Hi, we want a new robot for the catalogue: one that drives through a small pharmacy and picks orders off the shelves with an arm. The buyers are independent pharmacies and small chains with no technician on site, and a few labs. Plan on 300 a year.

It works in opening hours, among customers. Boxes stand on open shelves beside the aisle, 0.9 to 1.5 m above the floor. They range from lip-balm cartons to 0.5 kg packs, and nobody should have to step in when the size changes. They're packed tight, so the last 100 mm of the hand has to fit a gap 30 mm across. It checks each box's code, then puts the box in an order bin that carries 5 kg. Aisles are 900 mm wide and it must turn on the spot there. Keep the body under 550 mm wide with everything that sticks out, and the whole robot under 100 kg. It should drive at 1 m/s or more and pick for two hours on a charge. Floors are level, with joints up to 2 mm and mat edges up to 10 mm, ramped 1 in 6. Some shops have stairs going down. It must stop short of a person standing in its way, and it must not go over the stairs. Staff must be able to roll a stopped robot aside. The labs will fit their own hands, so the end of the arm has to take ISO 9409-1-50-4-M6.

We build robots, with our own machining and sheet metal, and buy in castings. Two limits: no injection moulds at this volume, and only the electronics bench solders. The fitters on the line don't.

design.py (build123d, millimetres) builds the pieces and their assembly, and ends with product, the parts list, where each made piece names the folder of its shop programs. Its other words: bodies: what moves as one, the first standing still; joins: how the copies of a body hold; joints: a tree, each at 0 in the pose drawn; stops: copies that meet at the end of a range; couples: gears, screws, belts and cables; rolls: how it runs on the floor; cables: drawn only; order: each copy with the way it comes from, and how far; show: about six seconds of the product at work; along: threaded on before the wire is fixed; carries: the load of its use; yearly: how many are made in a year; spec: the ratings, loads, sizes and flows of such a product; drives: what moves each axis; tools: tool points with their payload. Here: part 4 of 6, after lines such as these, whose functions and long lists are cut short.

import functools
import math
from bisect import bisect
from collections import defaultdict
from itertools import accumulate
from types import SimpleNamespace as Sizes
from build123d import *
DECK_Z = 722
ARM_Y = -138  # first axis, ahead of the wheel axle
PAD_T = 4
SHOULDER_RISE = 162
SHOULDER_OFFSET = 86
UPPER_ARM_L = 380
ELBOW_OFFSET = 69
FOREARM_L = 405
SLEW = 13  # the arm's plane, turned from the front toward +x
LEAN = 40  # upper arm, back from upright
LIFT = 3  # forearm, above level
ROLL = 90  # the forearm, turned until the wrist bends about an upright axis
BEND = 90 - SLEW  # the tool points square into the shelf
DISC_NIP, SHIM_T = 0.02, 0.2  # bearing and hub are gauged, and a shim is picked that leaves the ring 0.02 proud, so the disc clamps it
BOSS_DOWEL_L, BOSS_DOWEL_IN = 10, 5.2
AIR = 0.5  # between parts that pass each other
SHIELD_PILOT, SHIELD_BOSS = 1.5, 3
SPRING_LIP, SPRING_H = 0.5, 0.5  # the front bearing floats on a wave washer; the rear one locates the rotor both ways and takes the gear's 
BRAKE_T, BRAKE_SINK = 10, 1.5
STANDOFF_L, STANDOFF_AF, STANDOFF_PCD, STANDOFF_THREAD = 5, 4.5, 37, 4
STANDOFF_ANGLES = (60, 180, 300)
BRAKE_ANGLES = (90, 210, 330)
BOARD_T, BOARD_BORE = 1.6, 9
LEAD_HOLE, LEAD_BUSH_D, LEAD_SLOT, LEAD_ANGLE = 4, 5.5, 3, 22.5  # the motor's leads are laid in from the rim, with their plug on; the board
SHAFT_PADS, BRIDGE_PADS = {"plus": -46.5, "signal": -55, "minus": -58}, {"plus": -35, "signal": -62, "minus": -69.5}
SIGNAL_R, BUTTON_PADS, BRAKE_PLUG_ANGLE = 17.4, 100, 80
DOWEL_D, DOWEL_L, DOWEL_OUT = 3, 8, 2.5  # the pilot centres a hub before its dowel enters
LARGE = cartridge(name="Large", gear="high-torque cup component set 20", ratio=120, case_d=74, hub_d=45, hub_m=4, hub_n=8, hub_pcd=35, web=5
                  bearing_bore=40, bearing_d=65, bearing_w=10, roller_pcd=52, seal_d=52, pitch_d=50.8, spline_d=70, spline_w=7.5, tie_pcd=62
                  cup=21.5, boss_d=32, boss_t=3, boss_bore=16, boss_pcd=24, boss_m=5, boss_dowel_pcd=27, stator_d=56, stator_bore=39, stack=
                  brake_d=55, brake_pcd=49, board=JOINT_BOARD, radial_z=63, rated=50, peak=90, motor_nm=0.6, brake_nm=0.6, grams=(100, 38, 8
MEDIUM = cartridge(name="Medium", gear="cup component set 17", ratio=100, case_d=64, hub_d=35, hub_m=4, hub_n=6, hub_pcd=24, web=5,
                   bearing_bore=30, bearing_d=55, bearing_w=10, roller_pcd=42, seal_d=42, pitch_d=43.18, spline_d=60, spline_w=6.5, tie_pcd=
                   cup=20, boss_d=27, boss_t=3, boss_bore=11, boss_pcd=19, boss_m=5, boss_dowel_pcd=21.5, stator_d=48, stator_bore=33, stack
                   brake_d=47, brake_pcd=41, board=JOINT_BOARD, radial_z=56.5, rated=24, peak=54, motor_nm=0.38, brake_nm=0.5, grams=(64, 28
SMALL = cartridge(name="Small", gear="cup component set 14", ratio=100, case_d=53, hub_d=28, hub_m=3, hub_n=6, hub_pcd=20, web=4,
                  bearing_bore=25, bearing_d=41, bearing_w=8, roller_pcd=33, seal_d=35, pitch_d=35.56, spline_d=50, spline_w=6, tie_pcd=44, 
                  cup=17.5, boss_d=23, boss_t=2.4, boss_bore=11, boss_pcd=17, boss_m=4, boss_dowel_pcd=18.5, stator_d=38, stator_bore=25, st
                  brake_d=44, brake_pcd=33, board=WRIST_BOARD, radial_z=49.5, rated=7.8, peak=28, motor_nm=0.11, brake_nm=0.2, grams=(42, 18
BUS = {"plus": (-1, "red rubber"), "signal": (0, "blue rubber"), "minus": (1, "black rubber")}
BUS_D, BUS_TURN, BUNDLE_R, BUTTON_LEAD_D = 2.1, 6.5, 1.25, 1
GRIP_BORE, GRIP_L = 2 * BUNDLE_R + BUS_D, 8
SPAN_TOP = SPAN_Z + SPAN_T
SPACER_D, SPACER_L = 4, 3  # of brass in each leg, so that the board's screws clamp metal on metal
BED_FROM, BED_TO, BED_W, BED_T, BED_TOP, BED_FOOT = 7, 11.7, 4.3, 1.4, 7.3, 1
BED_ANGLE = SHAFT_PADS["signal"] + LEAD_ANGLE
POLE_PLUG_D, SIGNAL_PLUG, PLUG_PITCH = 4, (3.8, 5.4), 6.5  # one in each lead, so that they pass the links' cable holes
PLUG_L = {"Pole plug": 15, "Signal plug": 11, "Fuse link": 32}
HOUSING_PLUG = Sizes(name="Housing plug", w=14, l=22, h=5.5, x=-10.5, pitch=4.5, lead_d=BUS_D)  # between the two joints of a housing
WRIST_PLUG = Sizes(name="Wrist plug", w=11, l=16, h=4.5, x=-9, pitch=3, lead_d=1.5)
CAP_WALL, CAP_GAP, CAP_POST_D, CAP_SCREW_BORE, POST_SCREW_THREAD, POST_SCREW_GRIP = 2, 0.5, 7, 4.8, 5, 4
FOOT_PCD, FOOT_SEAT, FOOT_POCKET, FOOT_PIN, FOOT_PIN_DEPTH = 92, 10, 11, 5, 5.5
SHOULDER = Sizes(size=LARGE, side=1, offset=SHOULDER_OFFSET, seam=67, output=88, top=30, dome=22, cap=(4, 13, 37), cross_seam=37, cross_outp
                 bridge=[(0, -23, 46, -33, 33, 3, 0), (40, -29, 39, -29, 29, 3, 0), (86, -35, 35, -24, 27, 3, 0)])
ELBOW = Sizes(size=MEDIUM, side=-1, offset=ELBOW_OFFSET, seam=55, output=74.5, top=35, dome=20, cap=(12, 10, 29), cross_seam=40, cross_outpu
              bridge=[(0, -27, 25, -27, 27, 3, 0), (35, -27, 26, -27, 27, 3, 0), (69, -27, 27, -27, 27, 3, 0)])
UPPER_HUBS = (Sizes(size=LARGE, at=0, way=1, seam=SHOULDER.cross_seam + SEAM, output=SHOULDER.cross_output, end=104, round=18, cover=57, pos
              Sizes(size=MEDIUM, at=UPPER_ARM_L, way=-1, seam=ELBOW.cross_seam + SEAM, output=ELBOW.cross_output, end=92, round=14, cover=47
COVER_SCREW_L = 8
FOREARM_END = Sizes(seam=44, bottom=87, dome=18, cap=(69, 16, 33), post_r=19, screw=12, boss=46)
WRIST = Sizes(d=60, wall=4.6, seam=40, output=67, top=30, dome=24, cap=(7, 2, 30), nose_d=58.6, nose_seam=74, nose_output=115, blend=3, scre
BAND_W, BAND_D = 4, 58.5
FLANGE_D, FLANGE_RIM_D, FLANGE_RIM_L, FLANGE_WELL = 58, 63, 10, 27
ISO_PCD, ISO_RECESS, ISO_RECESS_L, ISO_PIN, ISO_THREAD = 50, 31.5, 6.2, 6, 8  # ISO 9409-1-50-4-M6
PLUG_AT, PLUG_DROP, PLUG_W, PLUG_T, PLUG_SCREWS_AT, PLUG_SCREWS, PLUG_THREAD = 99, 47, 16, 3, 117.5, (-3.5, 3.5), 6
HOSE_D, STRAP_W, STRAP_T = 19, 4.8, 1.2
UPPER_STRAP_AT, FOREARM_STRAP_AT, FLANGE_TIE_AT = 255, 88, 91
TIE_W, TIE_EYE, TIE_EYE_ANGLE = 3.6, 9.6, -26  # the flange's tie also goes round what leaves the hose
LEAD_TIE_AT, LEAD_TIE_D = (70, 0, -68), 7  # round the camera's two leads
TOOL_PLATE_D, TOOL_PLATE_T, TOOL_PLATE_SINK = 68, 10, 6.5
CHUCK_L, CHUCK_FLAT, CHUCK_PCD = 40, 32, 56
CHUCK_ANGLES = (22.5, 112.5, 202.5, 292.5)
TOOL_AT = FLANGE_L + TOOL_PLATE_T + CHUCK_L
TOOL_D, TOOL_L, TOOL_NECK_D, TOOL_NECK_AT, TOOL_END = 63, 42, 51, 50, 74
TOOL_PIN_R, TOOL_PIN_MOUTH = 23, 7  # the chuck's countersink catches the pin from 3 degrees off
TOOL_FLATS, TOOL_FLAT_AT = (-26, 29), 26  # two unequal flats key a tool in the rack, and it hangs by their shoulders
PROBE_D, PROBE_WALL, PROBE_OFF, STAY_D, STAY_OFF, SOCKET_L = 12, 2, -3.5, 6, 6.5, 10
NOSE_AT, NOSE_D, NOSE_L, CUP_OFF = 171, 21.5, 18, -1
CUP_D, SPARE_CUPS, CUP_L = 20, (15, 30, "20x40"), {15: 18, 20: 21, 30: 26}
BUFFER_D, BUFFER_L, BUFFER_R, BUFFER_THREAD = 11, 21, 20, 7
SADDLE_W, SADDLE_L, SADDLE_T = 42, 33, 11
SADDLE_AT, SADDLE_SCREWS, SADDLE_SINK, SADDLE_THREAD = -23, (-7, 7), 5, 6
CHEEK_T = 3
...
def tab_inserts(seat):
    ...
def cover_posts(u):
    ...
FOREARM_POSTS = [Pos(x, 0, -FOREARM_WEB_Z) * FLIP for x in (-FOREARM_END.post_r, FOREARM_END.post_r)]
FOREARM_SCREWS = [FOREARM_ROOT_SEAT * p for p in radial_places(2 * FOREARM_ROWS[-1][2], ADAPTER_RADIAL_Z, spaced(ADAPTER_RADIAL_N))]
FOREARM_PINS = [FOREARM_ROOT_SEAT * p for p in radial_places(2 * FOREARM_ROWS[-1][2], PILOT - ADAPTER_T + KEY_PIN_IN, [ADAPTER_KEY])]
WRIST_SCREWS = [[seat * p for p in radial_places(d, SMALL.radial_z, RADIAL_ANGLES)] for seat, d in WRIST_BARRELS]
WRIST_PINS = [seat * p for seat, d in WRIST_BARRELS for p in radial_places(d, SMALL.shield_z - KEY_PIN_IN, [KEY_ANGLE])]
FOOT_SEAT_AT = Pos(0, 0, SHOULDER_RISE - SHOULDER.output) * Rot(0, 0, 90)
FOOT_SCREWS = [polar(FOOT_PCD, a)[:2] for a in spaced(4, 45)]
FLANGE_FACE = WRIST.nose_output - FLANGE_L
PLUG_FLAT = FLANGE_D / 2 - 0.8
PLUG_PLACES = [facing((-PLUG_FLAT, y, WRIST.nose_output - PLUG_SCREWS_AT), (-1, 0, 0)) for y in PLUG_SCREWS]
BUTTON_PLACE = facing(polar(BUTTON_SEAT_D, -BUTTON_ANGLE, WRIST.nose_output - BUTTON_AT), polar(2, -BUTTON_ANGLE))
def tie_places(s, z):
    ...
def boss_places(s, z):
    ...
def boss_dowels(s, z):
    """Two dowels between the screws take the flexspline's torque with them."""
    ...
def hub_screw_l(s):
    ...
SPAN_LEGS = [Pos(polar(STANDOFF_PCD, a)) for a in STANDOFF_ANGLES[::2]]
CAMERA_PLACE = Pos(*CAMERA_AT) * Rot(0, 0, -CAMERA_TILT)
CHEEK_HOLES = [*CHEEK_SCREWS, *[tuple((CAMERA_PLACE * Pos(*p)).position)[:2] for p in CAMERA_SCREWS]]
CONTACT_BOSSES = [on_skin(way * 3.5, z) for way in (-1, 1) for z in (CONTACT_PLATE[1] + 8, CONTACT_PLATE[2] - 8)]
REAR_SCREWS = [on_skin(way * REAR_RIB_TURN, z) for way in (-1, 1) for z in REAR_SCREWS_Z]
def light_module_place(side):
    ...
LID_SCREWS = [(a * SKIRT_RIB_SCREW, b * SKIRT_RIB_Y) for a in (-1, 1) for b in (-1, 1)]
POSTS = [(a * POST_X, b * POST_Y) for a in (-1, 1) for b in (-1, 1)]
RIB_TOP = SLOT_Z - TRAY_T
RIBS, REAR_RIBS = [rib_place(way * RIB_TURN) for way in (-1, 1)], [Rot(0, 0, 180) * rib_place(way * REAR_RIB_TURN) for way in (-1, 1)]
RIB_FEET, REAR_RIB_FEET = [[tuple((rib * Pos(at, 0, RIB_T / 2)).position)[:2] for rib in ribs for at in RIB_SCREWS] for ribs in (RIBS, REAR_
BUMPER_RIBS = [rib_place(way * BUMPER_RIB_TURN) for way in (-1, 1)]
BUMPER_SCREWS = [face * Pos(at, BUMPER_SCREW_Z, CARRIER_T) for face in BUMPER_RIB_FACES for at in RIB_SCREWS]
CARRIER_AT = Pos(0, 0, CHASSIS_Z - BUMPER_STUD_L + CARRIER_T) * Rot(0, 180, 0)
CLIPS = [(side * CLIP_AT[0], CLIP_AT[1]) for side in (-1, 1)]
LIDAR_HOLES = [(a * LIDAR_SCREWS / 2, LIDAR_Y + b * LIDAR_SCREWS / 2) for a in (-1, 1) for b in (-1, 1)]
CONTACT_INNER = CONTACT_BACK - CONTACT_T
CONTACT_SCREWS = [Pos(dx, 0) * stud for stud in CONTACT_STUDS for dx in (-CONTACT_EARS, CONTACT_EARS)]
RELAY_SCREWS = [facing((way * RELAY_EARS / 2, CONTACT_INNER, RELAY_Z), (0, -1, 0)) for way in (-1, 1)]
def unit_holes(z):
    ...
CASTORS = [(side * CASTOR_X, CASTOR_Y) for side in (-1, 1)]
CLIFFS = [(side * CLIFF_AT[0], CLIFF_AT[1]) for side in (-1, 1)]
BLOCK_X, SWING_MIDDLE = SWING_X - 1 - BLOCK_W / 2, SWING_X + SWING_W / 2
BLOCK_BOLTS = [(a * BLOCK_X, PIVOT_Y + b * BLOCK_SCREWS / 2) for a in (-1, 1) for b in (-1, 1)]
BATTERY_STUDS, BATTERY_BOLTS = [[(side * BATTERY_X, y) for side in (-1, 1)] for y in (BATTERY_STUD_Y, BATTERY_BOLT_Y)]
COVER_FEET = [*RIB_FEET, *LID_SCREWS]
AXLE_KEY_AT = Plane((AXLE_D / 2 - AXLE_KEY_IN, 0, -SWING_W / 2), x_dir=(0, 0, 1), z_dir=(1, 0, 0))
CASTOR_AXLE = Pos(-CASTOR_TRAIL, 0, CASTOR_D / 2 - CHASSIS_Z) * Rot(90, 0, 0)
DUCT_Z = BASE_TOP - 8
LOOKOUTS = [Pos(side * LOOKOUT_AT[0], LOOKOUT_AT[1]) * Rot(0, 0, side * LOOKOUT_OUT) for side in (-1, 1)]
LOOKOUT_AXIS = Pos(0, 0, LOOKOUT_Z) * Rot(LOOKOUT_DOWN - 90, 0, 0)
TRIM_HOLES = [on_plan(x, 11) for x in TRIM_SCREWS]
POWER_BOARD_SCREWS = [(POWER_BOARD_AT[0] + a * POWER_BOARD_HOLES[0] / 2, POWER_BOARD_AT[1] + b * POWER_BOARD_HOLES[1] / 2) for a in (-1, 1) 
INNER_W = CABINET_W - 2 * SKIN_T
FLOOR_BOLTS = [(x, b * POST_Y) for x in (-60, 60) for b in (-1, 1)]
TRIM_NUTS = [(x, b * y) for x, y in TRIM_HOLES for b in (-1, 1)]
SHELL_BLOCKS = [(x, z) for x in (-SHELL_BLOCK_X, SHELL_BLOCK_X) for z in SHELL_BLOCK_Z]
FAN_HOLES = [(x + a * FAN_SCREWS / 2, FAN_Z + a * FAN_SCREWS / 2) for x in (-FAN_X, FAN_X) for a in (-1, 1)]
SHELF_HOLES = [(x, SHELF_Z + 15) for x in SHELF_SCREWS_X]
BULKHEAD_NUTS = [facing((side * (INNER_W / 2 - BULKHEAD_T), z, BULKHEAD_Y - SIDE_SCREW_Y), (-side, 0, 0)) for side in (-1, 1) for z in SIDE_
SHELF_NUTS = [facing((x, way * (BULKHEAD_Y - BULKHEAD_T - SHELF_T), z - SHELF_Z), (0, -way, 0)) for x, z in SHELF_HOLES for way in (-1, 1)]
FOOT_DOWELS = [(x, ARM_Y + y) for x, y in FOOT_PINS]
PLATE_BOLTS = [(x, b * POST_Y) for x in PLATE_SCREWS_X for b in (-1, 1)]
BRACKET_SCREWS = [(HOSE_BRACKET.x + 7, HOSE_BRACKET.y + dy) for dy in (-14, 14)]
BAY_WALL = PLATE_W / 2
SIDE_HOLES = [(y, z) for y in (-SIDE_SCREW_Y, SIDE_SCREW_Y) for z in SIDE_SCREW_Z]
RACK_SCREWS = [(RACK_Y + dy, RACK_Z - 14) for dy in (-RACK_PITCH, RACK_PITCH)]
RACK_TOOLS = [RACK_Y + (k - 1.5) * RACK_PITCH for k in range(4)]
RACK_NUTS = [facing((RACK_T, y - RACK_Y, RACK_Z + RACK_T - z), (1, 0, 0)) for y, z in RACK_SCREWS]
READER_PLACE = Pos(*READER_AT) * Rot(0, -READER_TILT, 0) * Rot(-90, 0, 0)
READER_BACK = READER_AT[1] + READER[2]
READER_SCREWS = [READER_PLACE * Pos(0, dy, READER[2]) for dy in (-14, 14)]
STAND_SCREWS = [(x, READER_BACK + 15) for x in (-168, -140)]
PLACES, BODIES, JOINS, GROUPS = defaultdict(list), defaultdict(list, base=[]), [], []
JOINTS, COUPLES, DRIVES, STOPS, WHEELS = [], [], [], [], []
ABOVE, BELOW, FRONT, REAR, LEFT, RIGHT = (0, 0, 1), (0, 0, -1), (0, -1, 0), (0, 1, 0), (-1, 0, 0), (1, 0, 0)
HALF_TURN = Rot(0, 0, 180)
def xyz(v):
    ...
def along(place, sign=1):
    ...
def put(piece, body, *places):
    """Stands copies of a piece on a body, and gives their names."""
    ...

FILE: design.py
def step(names, way=None, travel=120):
    return {"put": names, "from": list(way), "travel": travel} if way else {"put": names}


def screwed(piece, body, places, travel=60):
    """Steps that drive screws in along their own axes, those of one direction together."""
    ways = defaultdict(list)
    for name, place in zip(put(piece, body, *places), places):
        ways[tuple(along(place))].append(name)
    return [step(names, way, travel) for way, names in ways.items()]


def group(name, *steps):
    """What is built aside first."""
    GROUPS.append({"group": name, "steps": list(steps)})
    return ["@" + name]


def join(names, others, how):
    JOINS.extend([name, other, how] for name in names for other in others)
    return names


def clinched(sheet, places):
    """Steps that press self-clinching nuts into a piece of sheet."""
    steps = screwed("Clinch nut M4", "base", places, 30)  # they go in before the sheet is coated
    join([nut for s in steps for nut in s["put"]], sheet, "press")
    return steps


def hinge(name, on, moves, place, sign=1, **more):
    JOINTS.append({"name": name, "type": "hinge", "on": on, "moves": moves, "at": xyz(place.position), "axis": along(place, sign), **more})


def on_top(points, z):
    return [Pos(x, y, z) for x, y in points]


def underneath(points, z):
    return [Pos(x, y, z) * FLIP for x, y in points]


def raised(places, z):
    return [place * Pos(0, 0, z) for place in places]


def copies(piece, part):
    return [place * part for place in PLACES[piece]]


# ---------------------------------------------------------------- base
def fit_castor(name, on, x, y):
    top = Pos(x, y, CHASSIS_Z) * Rot(0, 0, -90)
    wheel = put("Castor wheel", f"{name} castor wheel", top * CASTOR_AXLE)
    hinge(f"{name} swivel", on, f"{name} castor fork", top)
    hinge(f"{name} castor", f"{name} castor fork", f"{name} castor wheel", top * CASTOR_AXLE)
    WHEELS.append([f"{name} castor", *wheel])
    return step(put("Castor plate", on, top) + put("Castor fork", f"{name} castor fork", top) + wheel, BELOW)


def fit_drive(name, side, chassis):
    """A bogie: the pivot block is screwed to its arm on the bench, then the keyed hub motor; the castor follows from below."""
    swing, out, inward, outer = f"{name} swing arm", (side, 0, 0), (-side, 0, 0), side * (SWING_X + SWING_W)
    axle, pivot = Plane((outer, 0, WHEEL_D / 2), x_dir=REAR, z_dir=out).location, facing((outer, PIVOT_Y, PIVOT_Z), out)
    arm = put("Swing arm", swing, Plane((side * SWING_MIDDLE - SWING_W / 2, 0, 0), x_dir=REAR, z_dir=RIGHT).location)
    bushes = join(put("Pivot bush", swing, pivot, pivot * Pos(0, 0, -SWING_W) * FLIP), arm, "press")
    motor, inside = put("Hub motor stator", swing, axle) + put("Drive wheel", f"{name} wheel", axle), axle * Pos(0, 0, -SWING_W) * FLIP
    keyed_motor = group(f"{name} motor", step(motor), step(join(put("Axle key", swing, axle * AXLE_KEY_AT.location), motor[:1], "press"), REAR, 30))
    unit = group(f"{name} drive", step(arm), step(bushes[:1], out), step(bushes[1:], inward),
                 step(put("Pivot block", "base", Pos(side * BLOCK_X, PIVOT_Y, CHASSIS_TOP) * (HALF_TURN if side < 0 else Pos())), inward),
                 *screwed("Pivot screw", "base", [pivot * Pos(0, 0, BUSH_FLANGE + PIVOT_PLAY)], 100), step(keyed_motor, out),
                 step(put("Washer M12", swing, inside), inward), *screwed("Thin nut M12", swing, [inside * Pos(0, 0, WASHER_T)]))
    hinge(f"{name} suspension", "base", swing, pivot, side, range=[-SWING_RISE, SWING_DROP], holds_by="load")  # only an uneven floor rocks it
    hinge(f"{name} wheel", swing, f"{name} wheel", axle, side)
    STOPS.extend({"joint": f"{name} suspension", "at": at, "between": arm + chassis} for at in (-SWING_RISE, SWING_DROP))
    DRIVES.append({"joint": f"{name} wheel", "by": motor, "rated": 5, "peak": 13, "speed": 675, "brake": True})  # 1.0 m/s
    WHEELS.append([f"{name} wheel", motor[1]])
    bolts = [p for p in BLOCK_BOLTS if p[0] * side > 0]
    return [step(unit, ABOVE, 260), *screwed("Cap screw M6x30", "base", on_top(bolts, CHASSIS_TOP + BLOCK_H - BLOCK_SINK)), fit_castor(f"rear {name}", swing, side * SWING_MIDDLE, TAIL_Y)]


def fit_units(z):
    """Bought equipment that stands at one level."""
    names = [copy for name, (at, _) in UNITS.items() if at[2] == z for copy in put(name.removesuffix(" 2"), "base", Pos(at))]
    return [step(names, ABOVE, 480), *screwed("Button screw M4x8", "base", on_top(unit_holes(z), z + EAR_T), 100)]


def fit_front(chassis):
    ribs, fascia = put("Panel rib", "base", *RIBS), put("Front fascia", "base", Pos())
    guides = [join(put(name, "base", Pos()), fascia, "glue") for name in ("Left light guide", "Right light guide")]
    lights = [join(put("Light module", "base", light_module_place(side)), guide, "glue")[0] for side, guide in zip((-1, 1), guides)]
    lidar = put("Lidar base", "base", Pos(0, LIDAR_Y, SLOT_Z)) + put("Lidar head", "base", Pos(0, LIDAR_Y, SLOT_Z))
    tray = group("lidar", step(put("Lidar tray", "base", Pos(0, 0, RIB_TOP))), step(lidar, ABOVE), *screwed("Cap screw M3x8", "base", underneath(LIDAR_HOLES, RIB_TOP)),
                 step(put("Lead clip", "base", *on_top(CLIPS, RIB_TOP)), BELOW), *screwed("Button screw M3x8", "base", on_top(CLIPS, SLOT_Z), 120))
    pads = [join(put("Bumper pad", "base", at), [rib_copy], "glue")[0] for at, rib_copy in zip(RIBS, ribs)]
    front = group("front end", step(fascia), step(guides[0] + guides[1], REAR), step(lights, REAR),
                  step(join(put("Sonar", "base", facing((0, -BASE_FRONT - 0.5, SONAR_Z), REAR)), fascia, "glue"), REAR), step(join(ribs, fascia, "glue"), REAR),
                  step(pads, FRONT), step(tray, ABOVE), *screwed("Tapping screw 3.5x16", "base", on_top(RIB_FEET, SLOT_Z), 120))
    edge = join(put("Safety edge", "base", Pos()), chassis, "glue")
    kick, bumper_ribs = join(put("Kick panel", "base", Pos()), edge + pads, "glue"), put("Bumper rib", "base", *BUMPER_RIBS)
    bumper = group("bumper", step(kick), step(join(bumper_ribs, kick, "glue"), REAR), step(put("Bumper carrier", "base", CARRIER_AT), ABOVE), *screwed("Tapping screw 3.5x13", "base", BUMPER_SCREWS))
    return [step(front, FRONT, 200), step(edge, FRONT), step(bumper, FRONT, 200), *screwed("Bumper stud", "base", underneath(BUMPER_STUDS, CHASSIS_Z))]


def fit_cliff_sensor(name, x, y):
    sensor = group(f"{name} cliff sensor", step(put("Cliff sensor", "base", Pos(x, y, CLIFF_Z))), *screwed("Sensor nut", "base", [Pos(x, y, CHASSIS_TOP)]))
    return [step(sensor, ABOVE), *screwed("Sensor nut", "base", [Pos(x, y, CHASSIS_Z) * FLIP])]


def fit_rear():
    """The battery, and the fascia that closes it in, with the charge contacts and their relay."""
    on_rear = lambda places: [HALF_TURN * p for p in raised(places, 0.15)]  # the formed wall is so much over size here
    contacts = put("Charge contact", "base", *[Plane((x, CONTACT_BACK, CONTACT_Z), x_dir=RIGHT, z_dir=REAR).location for x in (-CONTACT_X, CONTACT_X)])
    bracket = group("charge contacts", step(put("Contact bracket", "base", Pos())), step(contacts, REAR), *screwed("Button screw M4x10", "base", CONTACT_SCREWS),
                    step(put("Charge relay", "base", Plane((0, CONTACT_INNER, RELAY_Z), x_dir=RIGHT, z_dir=FRONT).location), FRONT),
                    *screwed("Tapping screw 3.5x13", "base", raised(RELAY_SCREWS, EAR_T)))
    panel = group("rear end", step(put("Rear fascia", "base", HALF_TURN)), step(bracket, FRONT), *screwed("Tapping screw 3.5x16", "base", on_rear(CONTACT_BOSSES)))
    return [step(put("Battery", "base", Pos(0, BATTERY_Y, CHASSIS_TOP)), REAR, 380), *screwed("Cap screw M6x12", "base", on_top(BATTERY_BOLTS, CHASSIS_TOP + BATTERY_T), 160),
            step(panel, REAR), *screwed("Tapping screw 3.5x16", "base", on_rear(REAR_SCREWS))]


def fit_skirt(name, side, turn):
    skirt = put("Skirt", "base", turn)
    ribs = join(put("Skirt rib", "base", *[turn * Plane.XZ.offset(-y - RIB_T / 2).location for y in (-SKIRT_RIB_Y, SKIRT_RIB_Y)]), skirt, "glue")
    return step(group(f"{name} skirt", step(skirt), step(ribs, (-side, 0, 0))), (side, 0, 0))


def fit_base():
    chassis, lid = put("Chassis plate", "base", Pos(0, 0, CHASSIS_Z)), put("Base lid", "base", Pos())
    return [step(chassis), step(put("Post", "base", *on_top(POSTS, CHASSIS_TOP)), ABOVE), *screwed("Sunk screw M6x20", "base", underneath(POSTS, CHASSIS_Z), 100),
            *[fit_castor(name, "base", *at) for name, at in zip(("front left", "front right"), CASTORS)], *fit_drive("left", -1, chassis), *fit_drive("right", 1, chassis),
            *fit_cliff_sensor("rear left", *CLIFFS[0]), *fit_cliff_sensor("rear right", *CLIFFS[1]), *screwed("Battery stud", "base", on_top(BATTERY_STUDS, CHASSIS_TOP)),
            step(put("Rear rib", "base", *REAR_RIBS), ABOVE), *screwed("Tapping screw 3.5x22", "base", underneath(REAR_RIB_FEET, CHASSIS_Z), 100),
            *fit_units(CHASSIS_TOP), *fit_front(chassis), fit_skirt("left", -1, HALF_TURN), fit_skirt("right", 1, Pos()),
            *screwed("Tapping screw 3.5x22", "base", underneath(COVER_FEET, CHASSIS_Z), 100), *fit_rear(),
            step(group("lid", step(lid), step(join(put("Cable duct", "base", Pos(*DUCT_AT, DUCT_Z)), lid, "glue"), ABOVE)), ABOVE),
            *screwed("Tapping screw 3.5x16", "base", on_top(LID_SCREWS, BASE_TOP))]


# ---------------------------------------------------------------- cabinet
BULKHEAD_AT = Plane((0, -BULKHEAD_Y, 0), x_dir=LEFT, z_dir=REAR).location
ENDS = (Pos(), HALF_TURN)

STOP_AT = facing((BOX[0], STOP_Y, STOP_Z), LEFT)
SWITCH_PLACE, RELEASE_PLACE = [facing((CABINET_W / 2, *at), RIGHT) for at in (SWITCH_AT, RELEASE_AT)]
ANTENNA_AT = Plane((0, SHELL_FRONT - SHELL_T - 0.1, ANTENNA_Z), x_dir=RIGHT, z_dir=FRONT).location
POWER_BOARD_Z = FLOOR_TOP + POWER_BOARD_RISE


def fit_lookout(name, at):
    """A front cliff sensor in its holder."""
    axis = at * LOOKOUT_AXIS
    sensor = group(f"{name} cliff sensor", step(put("Sensor holder", "base", at)), step(put("Cliff sensor", "base", axis), along(axis)),
                   *screwed("Sensor nut", "base", [axis * Pos(0, 0, HOLDER_BOSS[0]) * FLIP, axis * Pos(0, 0, HOLDER_BOSS[1])]))
    return [step(sensor, ABOVE), *screwed("Cap screw M3x6", "base", [at * p for p in on_top(HOLDER_SCREWS, FLOOR_TOP + HOLDER_T)])]


def fit_shell(name, turn, *antennas):
    shell, inward = put("Shell", "base", turn), along(turn * BULKHEAD_AT)
    blocks = put("Shell block", "base", *[turn * Pos(0, 0, z) * Rot(0, 180 * (x < 0), 0) * Pos(0, 0, -RIB_T / 2) for x, z in SHELL_BLOCKS])
    ready = group(f"{name} shell", step(shell), step(join(put("Grille", "base", turn), shell, "glue"), inward), step(join(blocks + put("Antenna", "base", *antennas), shell, "glue"), inward))
    return [step(ready, along(turn * BULKHEAD_AT, -1), 160), *screwed("Tapping screw 3.5x16", "base", [turn * BULKHEAD_AT * p for p in on_top(SHELL_BLOCKS, BULKHEAD_T)])]


def fit_deck():
    head, body = put("Stop head", "stop head", STOP_AT), put("Stop body", "base", STOP_AT)
    JOINTS.append({"name": "emergency stop", "type": "slide", "on": "base", "moves": "stop head", "at": xyz(STOP_AT.position), "axis": list(RIGHT), "range": [0, 4], "holds_by": head + body})
    stand_at = Plane((0, READER_BACK, 0), x_dir=LEFT, z_dir=REAR).location
    box = group("reader box", step(put("Reader box", "base", Pos(0, 0, DECK_Z))), step(body + head, LEFT),
                {"put": put("Stop nut", "base", STOP_AT * Pos(0, 0, -BOX_WALL) * FLIP), "path": [[45, 0, 0], [0, 0, -70]]},
                step(put("Reader stand", "base", stand_at), ABOVE), *screwed("Tapping screw 3.5x13", "base", on_top(STAND_SCREWS, DECK_Z + BOX_H + STAND_T), 100),
                step(put("Reader body", "base", READER_PLACE) + put("Reader front", "base", READER_PLACE), FRONT), *screwed("Cap screw M3x8", "base", raised(READER_SCREWS, STAND_T)))
    sheet = put("Deck", "base", Pos(0, 0, DECK_Z) * FLIP)
    deck = group("deck", step(sheet), step(join(put("Deck grommet", "base", Pos(*BOX_CABLE, DECK_Z - SKIN_T)), sheet, "press"), BELOW),
                 step(box, ABOVE), *screwed("Tapping screw 3.5x13", "base", underneath(BOX_SCREWS, DECK_Z - SKIN_T)))
    return [step(deck, ABOVE), *screwed("Button screw M4x8", "base", on_top(DECK_SCREWS, DECK_Z)),
            step(put("Surround", "base", Pos(0, 0, DECK_Z)), ABOVE), *screwed("Button screw M3x10", "base", on_top(SURROUND_SCREWS, DECK_Z + SKIN_T)),
            step(put("Bin", "base", Pos(0, 0, DECK_Z)), ABOVE, 200), step(put("Bin divider", "base", Pos(0, 0, DECK_Z + BIN_T)), ABOVE, 200),
            *screwed("Button screw M4x12", "base", on_top(BIN_SCREWS[:2], DECK_Z + BIN_T) + on_top(BIN_SCREWS[2:], DECK_Z + 2 * BIN_T), 80)]


def fit_bulkhead(name, at, *more_nuts):
    sheet = put("Bulkhead", "base", at)
    return group(f"{name} bulkhead", step(sheet), *clinched(sheet, [at * p for p in (*BULKHEAD_NUTS, *more_nuts)]))


def fit_cabinet():
    sheet = put("Cabinet floor", "base", Pos(0, 0, FLOOR_Z))
    floor = group("floor", step(sheet), *clinched(sheet, underneath(FLOOR_BOLTS + unit_holes(FLOOR_TOP), FLOOR_Z) + on_top(TRIM_NUTS, FLOOR_TOP)),
                  step(put("Trim", "base", *[turn * Pos(0, 0, FLOOR_Z - TRIM_T) for turn in ENDS]), BELOW),
                  *screwed("Button screw M4x12", "base", [turn * p for turn in ENDS for p in underneath(TRIM_HOLES, FLOOR_Z - TRIM_T)]), *fit_units(FLOOR_TOP),
                  *screwed("Board pillar", "base", on_top(POWER_BOARD_SCREWS, FLOOR_TOP)), step(put("Power board", "base", Pos(*POWER_BOARD_AT, POWER_BOARD_Z)), ABOVE),
                  *screwed("Cap screw M3x6", "base", on_top(POWER_BOARD_SCREWS, POWER_BOARD_Z + BOARD_T)), *fit_lookout("front left", LOOKOUTS[0]), *fit_lookout("front right", LOOKOUTS[1]))
    sheet = put("Shelf", "base", Pos(0, 0, SHELF_Z))
    shelf = group("shelf", step(sheet), *clinched(sheet, underneath(unit_holes(SHELF_TOP), SHELF_Z) + [Pos(0, 0, SHELF_Z) * p for p in SHELF_NUTS]), *fit_units(SHELF_TOP))
    outside, plate = HALF_TURN * BULKHEAD_AT, put("Arm plate", "base", Pos(0, 0, PLATE_Z))
    rack_at = Plane((BAY_X, RACK_Y, RACK_Z + RACK_T), x_dir=LEFT, z_dir=BELOW).location
    sheet = put("Tool rack", "base", rack_at)
    rack = group("tool rack", step(sheet), *clinched(sheet, [rack_at * p for p in RACK_NUTS]))
    bay = group("tool bay", step(put("Bay liner", "base", Plane((-BAY_WALL, 0, 0), x_dir=FRONT, z_dir=LEFT).location)), step(rack, LEFT),
                *screwed("Button screw M4x8", "base", [facing((-BAY_WALL, y, z), RIGHT) for y, z in RACK_SCREWS]))
    right = group("right panel", step(put("Right panel", "base", Plane((INNER_W / 2, 0, 0), x_dir=REAR, z_dir=RIGHT).location)), step(put("Main switch", "base", SWITCH_PLACE), RIGHT),
                  *screwed("Switch nut", "base", [SWITCH_PLACE * Pos(0, 0, -SKIN_T) * FLIP]),
                  step(put("Release button", "base", RELEASE_PLACE), RIGHT), *screwed("Stop nut", "base", [RELEASE_PLACE * Pos(0, 0, -SKIN_T) * FLIP]))
    return [step(floor, ABOVE), step(fit_bulkhead("front", BULKHEAD_AT), ABOVE), step(shelf, REAR, 440),
            {"put": fit_bulkhead("rear", outside, *on_top(FAN_HOLES, BULKHEAD_T)), "path": [[0, 0, 3], [0, 140, 0]]},
            *screwed("Cap screw M6x20", "base", on_top(POSTS, FLOOR_TOP + BULKHEAD_T)), *screwed("Button screw M4x8", "base", on_top(FLOOR_BOLTS, FLOOR_TOP + BULKHEAD_T)),
            step(put("Fan", "base", *[outside * Pos(x, FAN_Z) * FLIP for x in (-FAN_X, FAN_X)]), REAR), *screwed("Cap screw M4x30", "base", [outside * p for p in underneath(FAN_HOLES, -FAN_T)], 120),
            *screwed("Button screw M4x8", "base", [turn * BULKHEAD_AT * p for turn in ENDS for p in underneath(SHELF_HOLES, 0)]),
            step(plate, ABOVE), step(join(put("Hose grommet", "base", Pos(*HOSE_HOLE_AT, PLATE_Z)), plate, "press"), BELOW, 30),
            *screwed("Cap screw M6x12", "base", underneath(PLATE_BOLTS, PLATE_Z - BULKHEAD_T)),
            *fit_shell("front", Pos()), *fit_shell("rear", HALF_TURN, ANTENNA_AT), step(join(put("Rear safety edge", "base", HALF_TURN), ["Shell-2"], "glue"), REAR),
            step(bay, LEFT), *screwed("Button screw M4x10", "base", [facing((BAY_X, y, PLATE_Z + PLATE_T / 2), LEFT) for y in BAY_SCREWS_Y], 100), *fit_deck(),
            step(put("Left panel", "base", Plane((-CABINET_W / 2, 0, 0), x_dir=REAR, z_dir=RIGHT).location), LEFT), step(right, RIGHT),
            *screwed("Button screw M4x8", "base", [facing((side * CABINET_W / 2, y, z), (side, 0, 0)) for side in (-1, 1) for y, z in SIDE_HOLES])]


# ---------------------------------------------------------------- arm
FOOT_AT = Pos(0, ARM_Y, PLATE_Z + PLATE_T + PAD_T)
SHOULDER_AT = FOOT_AT * Rot(0, 0, SLEW) * Pos(0, 0, SHOULDER_RISE)
UPPER_AT = SHOULDER_AT * Pos(0, -SHOULDER_OFFSET, 0) * Rot(-LEAN, 0, 0)
KNEE_AT = UPPER_AT * Pos(0, 0, UPPER_ARM_L) * Rot(LEAN - LIFT, 0, 0)
ELBOW_AT = KNEE_AT * Plane((0, 0, ELBOW_OFFSET), x_dir=LEFT, z_dir=REAR).location
FOREARM_AT = KNEE_AT * Pos(0, -FOREARM_L, ELBOW_OFFSET)
WRIST_AT = FOREARM_AT * Rot(0, 0, BEND)
FLANGE_AT = WRIST_AT * WRIST_ROLL_SEAT
TOOL_PLACE = FLANGE_AT * Pos(0, 0, WRIST.nose_output - TOOL_AT) * FLIP
FOLD = 90 + LEAN - LIFT  # the elbow, from stretched out

# Each joint: its cartridge, the link that holds the case and the link on the hub, and the controller's range from the pose as drawn.
# The joints have no stops. The controller also keeps the arm off the cabinet and off itself, and within the slack of the hose.
# sign: +1 where the joint turns about the cartridge's own z. J1, J3 and J5 carry their motors on the moving link.
AXES = (Sizes(name="J1", size=LARGE, on="base", case_on="shoulder", hub_on="base", case=SHOULDER_AT * dome_seat(SHOULDER), hub=FOOT_AT * FOOT_SEAT_AT, sign=1, range=(-178 - SLEW, 178 - SLEW), speed=180),
        Sizes(name="J2", size=LARGE, on="shoulder", case_on="shoulder", hub_on="upper arm", case=SHOULDER_AT * cross_seat(SHOULDER), hub=UPPER_AT * hub_seat(UPPER_HUBS[0]), sign=-1, range=(LEAN - 178, LEAN + 178), speed=180),
        Sizes(name="J3", size=MEDIUM, on="upper arm", case_on="elbow", hub_on="upper arm", case=ELBOW_AT * cross_seat(ELBOW), hub=UPPER_AT * hub_seat(UPPER_HUBS[1]), sign=-1, range=(-145 - FOLD, 178 - FOLD), speed=225),
        Sizes(name="J4", size=MEDIUM, on="elbow", case_on="elbow", hub_on="forearm", case=ELBOW_AT * dome_seat(ELBOW), hub=FOREARM_AT * FOREARM_ROOT_SEAT, sign=-1, range=(-178 - ROLL, 178 - ROLL), speed=225),
        Sizes(name="J5", size=SMALL, on="forearm", case_on="wrist", hub_on="forearm", case=WRIST_AT * WRIST_BEND_SEAT, hub=FOREARM_AT * FOREARM_HUB_SEAT, sign=1, range=(-178 - BEND, 178 - BEND), speed=225),
        Sizes(name="J6", size=SMALL, on="wrist", case_on="wrist", hub_on="flange", case=FLANGE_AT, hub=FLANGE_AT, sign=-1, range=(-360, 360), speed=225))
J1, J2, J3, J4, J5, J6 = AXES


def board_place(j):
    return j.case * Pos(0, 0, j.size.board_z) * Rot(0, 0, LEAD_ANGLE)


def over_board(j):
    return j.case * Pos(0, 0, j.size.board_top)


# Where the tails from three of the hubs are plugged, z away from the joint: under the foot, behind the upper arm's large cover, and behind the forearm's cap
HUB_PLUGS = {j.name: j.hub * place for j, place in ((J1, Pos(0, 0, -115) * Rot(0, 0, -90) * Rot(0, 180, 0)), (J2, Pos(49, 0, 7.1) * Rot(0, 60, 0)), (J5, Pos(31, 0, -10) * Rot(0, 90, 0)))}
BRIDGE_PLUGS = {J1.name: HOUSING_PLUG, J4.name: HOUSING_PLUG, J5.name: WRIST_PLUG}  # on the lead bridges under the saddle caps
BUTTON_PLUG = FLANGE_AT * Pos(PLUG_L["Signal plug"] / 2, 6.5, -9.5) * Rot(0, -90, 0)


def hub_plug(j, lead):
    """The piece that joins one lead there, and its place."""
    piece = "Signal plug" if lead == "signal" else "Fuse link" if (j, lead) == (J5, "plus") else "Pole plug"
    return piece, HUB_PLUGS[j.name] * Pos(0, BUS[lead][0] * PLUG_PITCH)


def fit_hub_plugs(j, back, out=0):
    """They are mated outside and pushed in one after the other, the poles to their sides."""
    steps = []
    for lead in ("plus", "minus", "signal"):
        piece, at = hub_plug(j, lead)
        moves = [HUB_PLUGS[j.name].position - at.position, Vector(along(at, -back)), Vector(along(j.hub, -out))]
        steps.append({"put": put(piece, j.hub_on, at), "path": [xyz(move) for move in moves if move.length > 1]})
    return steps


def fit_leads(j, pipe):
    """The lead bridge, whose screws also hold the board, and what holds the leads at both ends of the tube."""
    back, top, kind = along(j.case), over_board(j), "Button" if j is J6 else "Bus"
    carrier, legs = put("Lead bridge", j.case_on, top), [top * p for p in SPAN_LEGS]
    steps = [step(group(f"{j.name} lead bridge", step(carrier), step(join(put("Bridge spacer", j.case_on, *legs), carrier, "glue"), back)), back),
             *screwed("Cap screw M2.5x8", j.case_on, raised(legs, SPACER_L)), {"put": join(put(f"{kind} tie", j.case_on, top), carrier, "tie"), "in_place": "tied"},
             step(join(put(f"{kind} grip", j.hub_on, j.hub * Pos(0, 0, 1)), pipe, "press"), along(j.case, -1))]
    if plug := BRIDGE_PLUGS.get(j.name):
        at = top * Plane((plug.x, -plug.l / 2, SPAN_TOP + plug.h / 2), x_dir=ABOVE, z_dir=REAR).location
        steps.append(step(join(put(plug.name, j.case_on, at), carrier, "glue"), back))
    return steps


def fit_cartridge(j):
    """One joint, built on the bench: gear end, motor end, brake, encoders, board and leads."""
    s, rotor_body, back, front = j.size, f"{j.name} rotor", along(j.case), along(j.case, -1)
    fixed = lambda piece, z=0: put(piece, j.case_on, j.case * Pos(0, 0, z))
    fast = lambda piece, z=0: put(piece, rotor_body, j.case * Pos(0, 0, z))
    slow = lambda piece, z=0: put(piece, j.hub_on, j.hub * Pos(0, 0, z))

    hub, lock, cup = slow(f"{s.name} output hub"), fixed(f"{s.name} lock ring"), slow(f"{s.name} flexspline")
    pins = join(put(f"Dowel 3x{BOSS_DOWEL_L}", j.hub_on, *[j.hub * p for p in boss_dowels(s, s.disc_z - DISC_NIP - BOSS_DOWEL_IN)]), hub, "press")
    shimmed = group(f"{j.name} hub", step(hub), step(slow(f"{s.name} bearing shim"), back))
    inner, pipe = join(slow(f"{s.name} output bearing inner ring"), hub, "press"), join(slow(f"{s.name} cable tube", 1), hub, "glue")
    gear = group(f"{j.name} gear end", step(fixed(f"{s.name} bearing housing")), step(fixed(f"{s.name} output bearing outer ring") + inner, front),
                 step(lock, front), step(shimmed, front), step(join(fixed(f"{s.name} output seal"), lock, "press"), front), step(pins, back), step(slow(f"{s.name} clamp disc", s.disc_z), back),
                 step(cup, back), *screwed(f"Cap screw M{s.boss_m}x{s.boss_screw}", j.hub_on, [j.hub * p for p in boss_places(s, s.cup_z + s.boss_t)]), step(fixed(f"{s.name} circular spline"), back),
                 step(join(put("Dowel 3x8", j.hub_on, j.hub * Pos(polar(s.hub_pcd, 180, -DOWEL_OUT))), hub, "press"), front),
                 step(pipe, back), step(join(slow("V-ring", s.spline_z + AIR), pipe, "press"), back))
    case, shield, shaft = fixed(f"{s.name} motor case"), fixed(f"{s.name} end shield"), fast(f"{s.name} rotor shaft")
    stator, rotor, generator = join(fixed(f"{s.name} stator"), case, "glue"), join(fast(f"{s.name} rotor"), shaft, "glue"), join(fast(f"{s.name} wave generator"), shaft, "glue")
    floating, locating = [fixed("Rotor bearing outer ring", z) + join(fast("Rotor bearing inner ring", z), shaft, "press") for z in s.rotor_bearings]
    join(locating[:1], shield, "glue")
    spindle = group(f"{j.name} spindle", step(shaft), step(rotor, front), step(floating, front), step(shield, back), step(locating, back))
    motor = group(f"{j.name} motor end", step(case), step(stator, back), step(fixed("Wave spring", s.case_z + SPRING_LIP), back), step(spindle, back),
                  step(join(put("Lead bush", j.case_on, j.case * Pos(polar(2 * s.lead_r, LEAD_ANGLE, s.shield_z))), shield, "press"), back), step(generator, front))
    posts = [j.case * Pos(polar(STANDOFF_PCD, a, s.ring_z)) for a in STANDOFF_ANGLES]
    encoder = join(fast("Motor encoder ring", s.ring_z), shaft, "glue")
    tail = join(fast("Tail bearing outer ring", s.tail_z), encoder, "glue") + slow("Tail bearing inner ring", s.tail_z)

    hinge(j.name, j.on, j.hub_on if j.on == j.case_on else j.case_on, j.case, j.sign, range=list(j.range))
    hinge(rotor_body, j.case_on, rotor_body, j.case, j.sign if j.on == j.case_on else -j.sign)
    COUPLES.append({"follows": rotor_body, "drive": j.name, "ratio": -s.ratio, "between": generator + cup, "unit": True})
    DRIVES.append({"joint": j.name, "by": stator + rotor, "rated": s.rated, "peak": s.peak, "speed": j.speed, "brake": True})
    return group(f"{j.name} cartridge", step(gear), step(motor, back), *screwed(f"{s.tie} M3x{s.tie_l}", j.case_on, [j.case * p for p in tie_places(s, s.brake_z)], 80),
                 step(fixed(f"{s.name} brake") + fast(f"{s.name} brake disc"), back),
                 *screwed("Cap screw M2.5x12", j.case_on, [j.case * Pos(polar(s.brake_pcd, a, s.ring_z - BRAKE_SINK)) for a in BRAKE_ANGLES]),
                 step(encoder, back), step(tail, back), *screwed("Standoff", j.case_on, posts), step(put(s.board.name, j.case_on, board_place(j)), back),
                 *screwed("Cap screw M2.5x5", j.case_on, raised(posts[1:2], STANDOFF_L + BOARD_T)), step(join(slow("Output encoder ring", s.board_top), pipe, "glue"), back), *fit_leads(j, pipe))


def hub_screws(j, link):
    """Screws a hub to its link, and lines the link's cable hole."""
    return [*screwed(f"Cap screw M{j.size.hub_m}x{hub_screw_l(j.size)}", j.hub_on, [j.hub * p for p in hub_screw_places(j.size)], 90),
            step(join(put("Bus sleeve", j.hub_on, j.hub), link, "press"), along(j.hub, -1), 90)]


def case_screws(body, at, places):
    return screwed("Barrel screw M3x8", body, [at * p for p in places], 30)


def keyed(piece, body, at, places):
    """A link, and the steps that press its key pins in."""
    link = put(piece, body, at)
    pins = join(put("Barrel pin 2x5", body, *[at * p * FLIP for p in places]), link, "press")
    return link, [step(link), *[step([pin], along(at * p), 30) for pin, p in zip(pins, places)]]


def fit_cap(piece, body, at, posts, screw_l):
    return [step(put(piece, body, at), along(at * posts[0]), 70), *screwed(f"Cover screw M2.5x{screw_l}", body, raised([at * p for p in posts], screw_l - POST_SCREW_GRIP))]


def fit_housing(name, at):
    """The caps of a shoulder or elbow, with their heat-set inserts."""
    steps = []
    for kind, seat in zip(("dome", "slant"), cap_seats(HOUSINGS[name])):
        cap = put(f"{name.title()} {kind} cap", name, at)
        inserts = [step(join(put("Insert M3x4", name, at * p), cap, "press"), along(at * p), 30) for p in tab_inserts(seat)]
        steps += [step(group(f"{name} {kind} cap", step(cap), *inserts), along(at * seat.at), 70), *case_screws(name, at, tab_screws(seat))]
    return steps


def fit_tool(name, body, at, cup):
    """One suction tool, its changer stud screwed in with thread sealant; gives its group, and the body that it rests on."""
    ahead, behind, block = along(at), along(at, -1), put("Tool body", body, at)
    rods = put("Probe", body, at * Pos(PROBE_OFF, 0, TOOL_END - SOCKET_L)) + put("Probe stay", body, at * Pos(STAY_OFF, 0, TOOL_END - SOCKET_L))
    nose = join(put("Probe nose", body, at * Pos(0, 0, NOSE_AT)), rods, "glue")
    return group(name, step(block), step(join(put("Changer stud", body, at), block, "glue"), behind), step(join(put("Dowel 4x10", body, at * Pos(-TOOL_PIN_R, 0, -5)), block, "press"), behind),
                 *screwed("Buffer", body, [at * Pos(x, 0, TOOL_END) for x in (-BUFFER_R, BUFFER_R)]), step(join(rods, block, "glue"), ahead), step(nose, ahead),
                 step(put(cup, body, at * Pos(CUP_OFF, 0, NOSE_AT + NOSE_L)), ahead)), block


TOOL_SIDE = TOOL_PLACE * Plane((0, 0, 0), x_dir=ABOVE, z_dir=REAR).location
PLUG_BRACKET_AT = FLANGE_AT * Plane((-PLUG_FLAT, 0, WRIST.nose_output - PLUG_AT), x_dir=BELOW, z_dir=LEFT).location
HOSE_EYE = Vector(polar(FLANGE_D + 2 * STRAP_T + TIE_EYE, TIE_EYE_ANGLE, FLANGE_TIE_AT - TOOL_AT))
LEAD_TIE_PLACE = Plane(LEAD_TIE_AT, z_dir=Vector(LEAD_TIE_AT) - HOSE_EYE - Vector(0, 0, 8)).location
SOCKET_AT = PLUG_BRACKET_AT * facing((PLUG_T, 0, PLUG_DROP - PLUG_FLAT), RIGHT)


def fit_hand():
    """The flange with its button and socket, the tool changer, the camera and the tool in use."""
    ahead, flange_copy = along(TOOL_PLACE), put("Tool flange", "flange", FLANGE_AT)
    ready = group("flange", step(flange_copy), step(join(put("Flange button", "flange", FLANGE_AT * BUTTON_PLACE), flange_copy, "glue"), along(FLANGE_AT * BUTTON_PLACE)),
                  step(put("Plug bracket", "flange", PLUG_BRACKET_AT), along(PLUG_BRACKET_AT)), *screwed("Cap screw M2.5x8", "flange", raised([FLANGE_AT * p for p in PLUG_PLACES], PLUG_T)),
                  step(put("Tool socket", "flange", SOCKET_AT) + put("Tool plug", "flange", SOCKET_AT), ahead), *screwed("Thin nut M8x1", "flange", [SOCKET_AT * Pos(0, 0, -PLUG_T) * FLIP]),
                  step(join(put("Dowel 6x14", "flange", FLANGE_AT * Pos(polar(ISO_PCD, 0, FLANGE_FACE - 8))), flange_copy, "press"), ahead))
    saddle_at, outer = TOOL_PLACE * Plane((CHUCK_FLAT, 0, SADDLE_AT), x_dir=ABOVE, z_dir=RIGHT).location, SADDLE_W / 2 + CHEEK_T
    cheeks = put("Camera cheek", "flange", TOOL_SIDE * Pos(0, 0, SADDLE_W / 2), TOOL_SIDE * Pos(0, 0, -outer))
    tool, _ = fit_tool("tool in use", "flange", TOOL_PLACE, "Suction cup")
    return [step(ready, ahead), *hub_screws(J6, flange_copy), step(put("Signal plug", "flange", BUTTON_PLUG), ahead),
            step(put("Tool plate", "flange", TOOL_PLACE * Pos(0, 0, -CHUCK_L - TOOL_PLATE_T)), ahead),
            *screwed("Cap screw M6x10", "flange", [TOOL_PLACE * Pos(polar(ISO_PCD, a, -CHUCK_L - TOOL_PLATE_SINK)) for a in spaced(4, 45)]), step(put("Changer chuck", "flange", TOOL_PLACE), ahead),
            *screwed("Cap screw M4x16", "flange", [TOOL_PLACE * Pos(polar(CHUCK_PCD, a, 8 - CHUCK_L)) for a in CHUCK_ANGLES], 80),
            step(put("Camera saddle", "flange", saddle_at), along(saddle_at)), *screwed("Cap screw M4x12", "flange", [saddle_at * Pos(x, 0, SADDLE_T - SADDLE_SINK) for x in SADDLE_SCREWS]),
            step(cheeks[:1], along(TOOL_SIDE)), step(put("Camera", "flange", TOOL_SIDE * CAMERA_PLACE), along(saddle_at)), step(cheeks[1:], along(TOOL_SIDE, -1)),
            *screwed("Button screw M3x8", "flange", [TOOL_SIDE * p for p in on_top(CHEEK_HOLES, outer) + underneath(CHEEK_HOLES, -outer)]), step(tool, ahead),
            {"put": join(put("Flange tie", "flange", FLANGE_AT * Pos(0, 0, WRIST.nose_output - FLANGE_TIE_AT)), flange_copy, "tie"), "in_place": "tied"},
            {"put": put("Lead tie", "flange", TOOL_PLACE * LEAD_TIE_PLACE), "in_place": "tied"}]

def fit_arm():
    cartridge_of = {j.name: fit_cartridge(j) for j in AXES}
    out, into = (lambda j: along(j.case, -1)), (lambda j: along(j.case))
    sole, adapter = put("Foot", "base", FOOT_AT), put("Forearm adapter", "forearm", J4.hub)
    foot = group("foot", step(sole), step(cartridge_of["J1"], ABOVE), *hub_screws(J1, sole))
    roll = group("forearm roll", step(cartridge_of["J4"]), step(adapter, out(J4)), *hub_screws(J4, adapter))
    shoulder = group("shoulder", *keyed("Shoulder", "shoulder", SHOULDER_AT, housing_pins(SHOULDER))[1])
    upper, elbow = put("Upper arm", "upper arm", UPPER_AT), group("elbow", *keyed("Elbow", "elbow", ELBOW_AT, housing_pins(ELBOW))[1])
    (fore, fore_steps), (wrist, wrist_steps) = keyed("Forearm", "forearm", FOREARM_AT, FOREARM_PINS), keyed("Wrist", "wrist", WRIST_AT, WRIST_PINS)
    bands = join(put("Wrist band", "wrist", J5.case * Pos(0, 0, WRIST.output - WRIST.seam - BAND_W + AIR), J6.case * Pos(0, 0, WRIST.nose_output - WRIST.nose_seam - BAND_W + AIR)), wrist, "glue")
    banded = group("wrist", *wrist_steps, step(bands[:1], out(J5)), step(bands[1:], out(J6)))
    shoulder_screws, elbow_screws = housing_screws(SHOULDER), housing_screws(ELBOW)
    on_pad = Pos(0, 0, FOOT_AT.position.Z)
    bracket = put("Hose bracket", "base", on_pad)
    return [step(put("Arm pad", "base", Pos(0, 0, PLATE_Z + PLATE_T)), ABOVE), step(join(put("Dowel 5x20", "base", *on_top(FOOT_DOWELS, PLATE_Z + 1)), ["Arm plate-1"], "press"), ABOVE),
            step(bracket, ABOVE), *screwed("Cap screw M4x16", "base", on_top(BRACKET_SCREWS, PLATE_Z + PLATE_T + PAD_T + HOSE_BRACKET.t)),
            *fit_hub_plugs(J1, 120), step(foot, ABOVE, 200), *screwed("Cap screw M6x25", "base", [FOOT_AT * p for p in on_top(FOOT_SCREWS, FOOT_SEAT)], 200),
            step(shoulder, into(J1)), *case_screws("shoulder", SHOULDER_AT, shoulder_screws[0]),
            step(cartridge_of["J2"], out(J2)), *case_screws("shoulder", SHOULDER_AT, shoulder_screws[1]), step(upper, out(J2)), *hub_screws(J2, upper),
            step(cartridge_of["J3"], into(J3)), *hub_screws(J3, upper), *fit_hub_plugs(J2, 41.5, 40), step(elbow, into(J3)), *case_screws("elbow", ELBOW_AT, elbow_screws[1]),
            step(roll, out(J4)), *case_screws("elbow", ELBOW_AT, elbow_screws[0]), step(group("forearm", *fore_steps), out(J4)), *case_screws("forearm", FOREARM_AT, FOREARM_SCREWS),
            step(cartridge_of["J5"], into(J5)), *hub_screws(J5, fore), *fit_hub_plugs(J5, 36, 40), step(banded, into(J5)), *case_screws("wrist", WRIST_AT, WRIST_SCREWS[0]),
            step(cartridge_of["J6"], out(J6)), *case_screws("wrist", WRIST_AT, WRIST_SCREWS[1]), *fit_hand(),
            *fit_housing("shoulder", SHOULDER_AT), *fit_housing("elbow", ELBOW_AT),
            *[s for u in UPPER_HUBS for s in fit_cap(f"{u.size.name} hub cover", "upper arm", UPPER_AT, cover_posts(u), COVER_SCREW_L)],
            *fit_cap("Forearm cap", "forearm", FOREARM_AT, FOREARM_POSTS, FOREARM_END.screw),
            *fit_cap("Wrist cap", "wrist", WRIST_AT, WRIST_POSTS, WRIST.screw),
            {"put": join(put("Upper arm strap", "upper arm", UPPER_AT), upper, "tie") + join(put("Forearm strap", "forearm", FOREARM_AT), fore, "tie"), "in_place": "tied"},
            {"put": join(put("Hose tie", "base", on_pad), bracket, "tie"), "in_place": "tied"}]


def fit_spare_tools():
    """They hang so that the hand takes them with its camera outboard."""
    steps = []
    for k, (y, cup) in enumerate(zip(RACK_TOOLS[1:], SPARE_CUPS), 1):
        tool, block = fit_tool(f"spare tool {k}", "base", Plane((RACK_X, y, RACK_Z + RACK_T + TOOL_FLAT_AT), x_dir=LEFT, z_dir=BELOW).location, f"Suction cup {cup}")
        join(block, ["Tool rack-1"], "rests")
        steps.append(step(tool, ABOVE, 260))
    return steps


# The screws of the arm and the running gear, and the lock rings, go in with threadlocker, which has no join of its own
STEPS = [*fit_base(), *fit_cabinet(), *fit_arm(), *fit_spare_tools()]

# ================================================================ cables and air lines; only the hose and the leads at the tool show
# Each is one line with all its cores, and only the arm's bus has its plugs drawn; only battery, contactors, arm bus, charge contacts and lights have each pole drawn
def station(body, point, way):
    return [body, xyz(point), xyz(Vector(way).normalized())]


def rounded(body, corners, radius, frame=Location()):
    """Stations along straight runs between corners, with a bend at each."""
    points = [(frame * Pos(c)).position for c in corners]
    runs = [b - a for a, b in zip(points, points[1:])]
    stations, wanted = [(points[0], runs[0])], [0, *[radius * math.tan(math.radians(a.get_angle(b) / 2)) for a, b in zip(runs, runs[1:])], 0]
    share = [run.length / max(a + b, run.length) for run, a, b in zip(runs, wanted, wanted[1:])]
    for k, (a, b) in enumerate(zip(runs, runs[1:])):
        back = wanted[k + 1] * min(share[k:k + 2])
        stations += [(points[k + 1] - a.normalized() * back, a), (points[k + 1] + b.normalized() * back, b)]
    stations.append((points[-1], runs[-1]))
    return [station(body, p, way) for k, (p, way) in enumerate(stations) if not k or (p - stations[k - 1][0]).length > 0.05]


def draped(*stops):
    """Stations on a smooth curve through (body, frame, point)."""
    points = [(frame * Pos(p)).position for _, frame, p in stops]
    path = Edge.make_spline(points)
    return [station(stop[0], p, path.tangent_at(p)) for stop, p in zip(stops, points)]


def cable(d, *parts, finish="black rubber"):
    return {"d": d, "finish": finish, "through": [s for part in parts for s in part]}


def wire(d, *corners, finish="black rubber"):
    return cable(d, rounded("base", corners, 4 * d), finish=finish)


def terminal(name, dx=0, side=0):
    """A terminal on top of a piece of equipment: in the middle, or at its front (-1) or rear (1) edge."""
    (x, y, z), (_, width, high) = UNITS[name]
    return (x + dx, y + side * (width / 2 - 6), z + high)


def board_terminal(name, dx=0):
    return (POWER_BOARD_AT[0] + POWER_PLUGS[name][0] + dx, POWER_BOARD_AT[1] + POWER_PLUGS[name][1], POWER_BOARD_Z + BOARD_T)


def at_level(point, z):
    return (point[0], point[1], z)


def over(d, a, b, z, *via, finish="black rubber"):
    """A wire that rises from one terminal, runs at a level, and comes down on another."""
    return wire(d, a, at_level(a, z), *via, at_level(b, via[-1][2] if via else z), b, finish=finish)


def duct(dx, dy, *levels):
    return [(DUCT_AT[0] + dx, DUCT_AT[1] + dy, z) for z in levels]


def riser(dx, dy, *levels):
    return [(SHELF_WAY[0] + dx, SHELF_WAY[1] + dy, z) for z in levels]


# Each cartridge leaves the bench with its tails soldered on, threaded, gripped and ended in plugs; nothing is soldered in the arm. The tails of J2, J3 and J6 go ahead of them into
# their barrel, and are long enough to be plugged under the saddle cap. Their corners are given over the board that carries that plug
HOUSING_TAILS = {"plus": [(17, -9.5, 6.5), (11, -16, 7.5)], "signal": [], "minus": []}
WRIST_TAILS = {"plus": [(17.5, -7.5, 5.5), (12.5, -12.5, 7.5)], "signal": [], "minus": [(12, -16, 7)]}
LINKS = ((J1, HOUSING_TAILS, J2, {"plus": [(54.5, -10.5, -0.5), (14, 16, 7)], "signal": [(65, -6.5, 11.5), (53, -2.5, 12.5), (20, 11, 9.5)], "minus": [(61.5, -10.5, 10), (17, 17.5, 8)]}),
         (J4, HOUSING_TAILS, J3, {"plus": [(36.5, 17.5, -13), (18.5, 15.5, 5.5)], "signal": [(46.5, 14, -37), (41.5, 13.5, -28.5), (22.5, 12, 5)], "minus": [(48, 20, -30), (29, 17, -9), (19, 18, 3)]}),
         (J5, WRIST_TAILS, J6, {"plus": [(13, 10.5, 8)], "signal": [(28, -5, 1.5), (19, 6, 6)], "minus": [(25.5, -9, 1.5), (18, 7.5, 4.5), (15.5, 11.5, 5.5)]}))


def seen_from(frame, *points):
    return [(frame * Pos(p)).position for p in points]


def in_bundle(lead, turn=180, r=BUNDLE_R, z=0):
    """The three leads lie in a triangle, with the signal lead at that angle."""
    return Vector(polar(2 * r, turn - 120 * BUS[lead][0], z))


def pad(j, lead, pads, z=0):
    """Over the place where a lead is soldered to a board."""
    return polar(2 * (SIGNAL_R if lead == "signal" else j.size.board.pad_r), pads[lead] + LEAD_ANGLE, z)


def over_bed(spot, level):
    """Corners of a lead on the lead bridge: under the tie, and down through the eye."""
    return seen_from(Rot(0, 0, BED_ANGLE), (BED_TO - BED_FOOT, spot.Y, level), (spot.X, spot.Y, level), (spot.X, spot.Y, -BOARD_T))


def through_shaft(j, lead, turn=180):
    """From a pad over the lead bridge into the hollow shaft, in which the bundle twists to that angle in its grip."""
    spot, grip = in_bundle(lead, 0), GRIP_L + 1
    level = BED_TOP + BUS_D / 2 + BUNDLE_R - spot.X
    stations = rounded(j.case_on, [pad(j, lead, SHAFT_PADS), pad(j, lead, SHAFT_PADS, level - abs(BUS[lead][0]) * j.size.board.dip), *over_bed(spot, level)], BUS_TURN, over_board(j))
    top = (j.hub.inverse() * j.case * Pos(polar(2, BED_ANGLE))).position
    twist = (math.degrees(math.atan2(top.Y, top.X)) - turn + 180) % 360 - 180
    spots = [in_bundle(lead, turn + twist * k / 5, z=grip + k * (j.size.board_z - grip) / 5) for k in range(4, -1, -1)]
    return stations + [station(j.hub_on, p, along(j.hub, -1)) for p in seen_from(j.hub, *spots)]


def plug_ends(j, lead):
    """Two points on the lead's way into a hub's plug from the joint, and two on its way in from the other side."""
    piece, at = hub_plug(j, lead)
    return seen_from(at, (0, 0, -3), (0, 0, 0)), seen_from(at, (0, 0, PLUG_L[piece] + 5), (0, 0, PLUG_L[piece]))


def along_web(j, lead, reach, spread=1):
    """Corners out of a hub, and between the heads of its screws to that radius."""
    x, y, _ = in_bundle(lead)
    return seen_from(j.hub, (x, y, 1), (x, y, x - 7), (9, y, x - 7), (reach - x / 4, spread * y, x - 7))


def hub_tail(j, lead, corners, turn=180):
    return cable(BUS_D, through_shaft(j, lead, turn), rounded(j.hub_on, corners, BUS_TURN), finish=BUS[lead][1])


def link_tails(near, own, far, across, lead):
    """One lead between the two boards of a housing: from each, round its side of the lead bridge, to the plug."""
    plug, top, lane = BRIDGE_PLUGS[near.name], over_board(near), ("signal", "plus", "minus").index(lead)
    d, turn, level = plug.lead_d, 3.1 * plug.lead_d, SPAN_TOP + plug.h / 2
    x, y = plug.x + (1 - lane) * plug.pitch, plug.l / 2 + turn + lane * (d + 0.2)
    into = lambda side: seen_from(top, (4, side * y, level), (x, side * y, level), (x, side * plug.l / 2, level))
    rising = lambda j, z: seen_from(over_board(j), pad(j, lead, BRIDGE_PADS), pad(j, lead, BRIDGE_PADS, z))
    start = rising(far, turn) if lane else rising(far, d / 2)[1:]
    ways = ([*rising(near, turn if own[lead] else level), *seen_from(top, *own[lead]), *into(-1)], [*start, *seen_from(top, *across[lead]), *into(1)])
    return [cable(d, rounded(near.case_on, way, turn), finish=BUS[lead][1]) for way in ways]


def joint_leads(j):
    """The flat leads of motor and brake, which turn in to their plugs at the board's rim."""
    s, b, thin = j.size, j.size.board, 0.7
    under, turn = s.board_z - b.phase_d / 2, max(s.brake_d / 2, b.plug_r) + 2.3
    motor = ((s.lead_r, s.shield_z - SHIELD_PILOT - AIR), (s.lead_r, s.brake_z + 1), (b.plug_r + 7 * b.phase_d, under), (b.plug_r - 1, under))
    brake = ((s.brake_d / 2, s.ring_z - 4), (turn, s.ring_z - 4), (turn, s.board_z - thin / 2), (b.plug_r - 1, s.board_z - thin / 2))
    return [cable(d, rounded(j.case_on, [polar(2 * r, angle, z) for r, z in corners], 3.05 * d, j.case), finish=finish)
            for d, angle, corners, finish in ((b.phase_d, LEAD_ANGLE, motor, "red rubber"), (thin, LEAD_ANGLE + BRAKE_PLUG_ANGLE, brake, "black rubber"))]
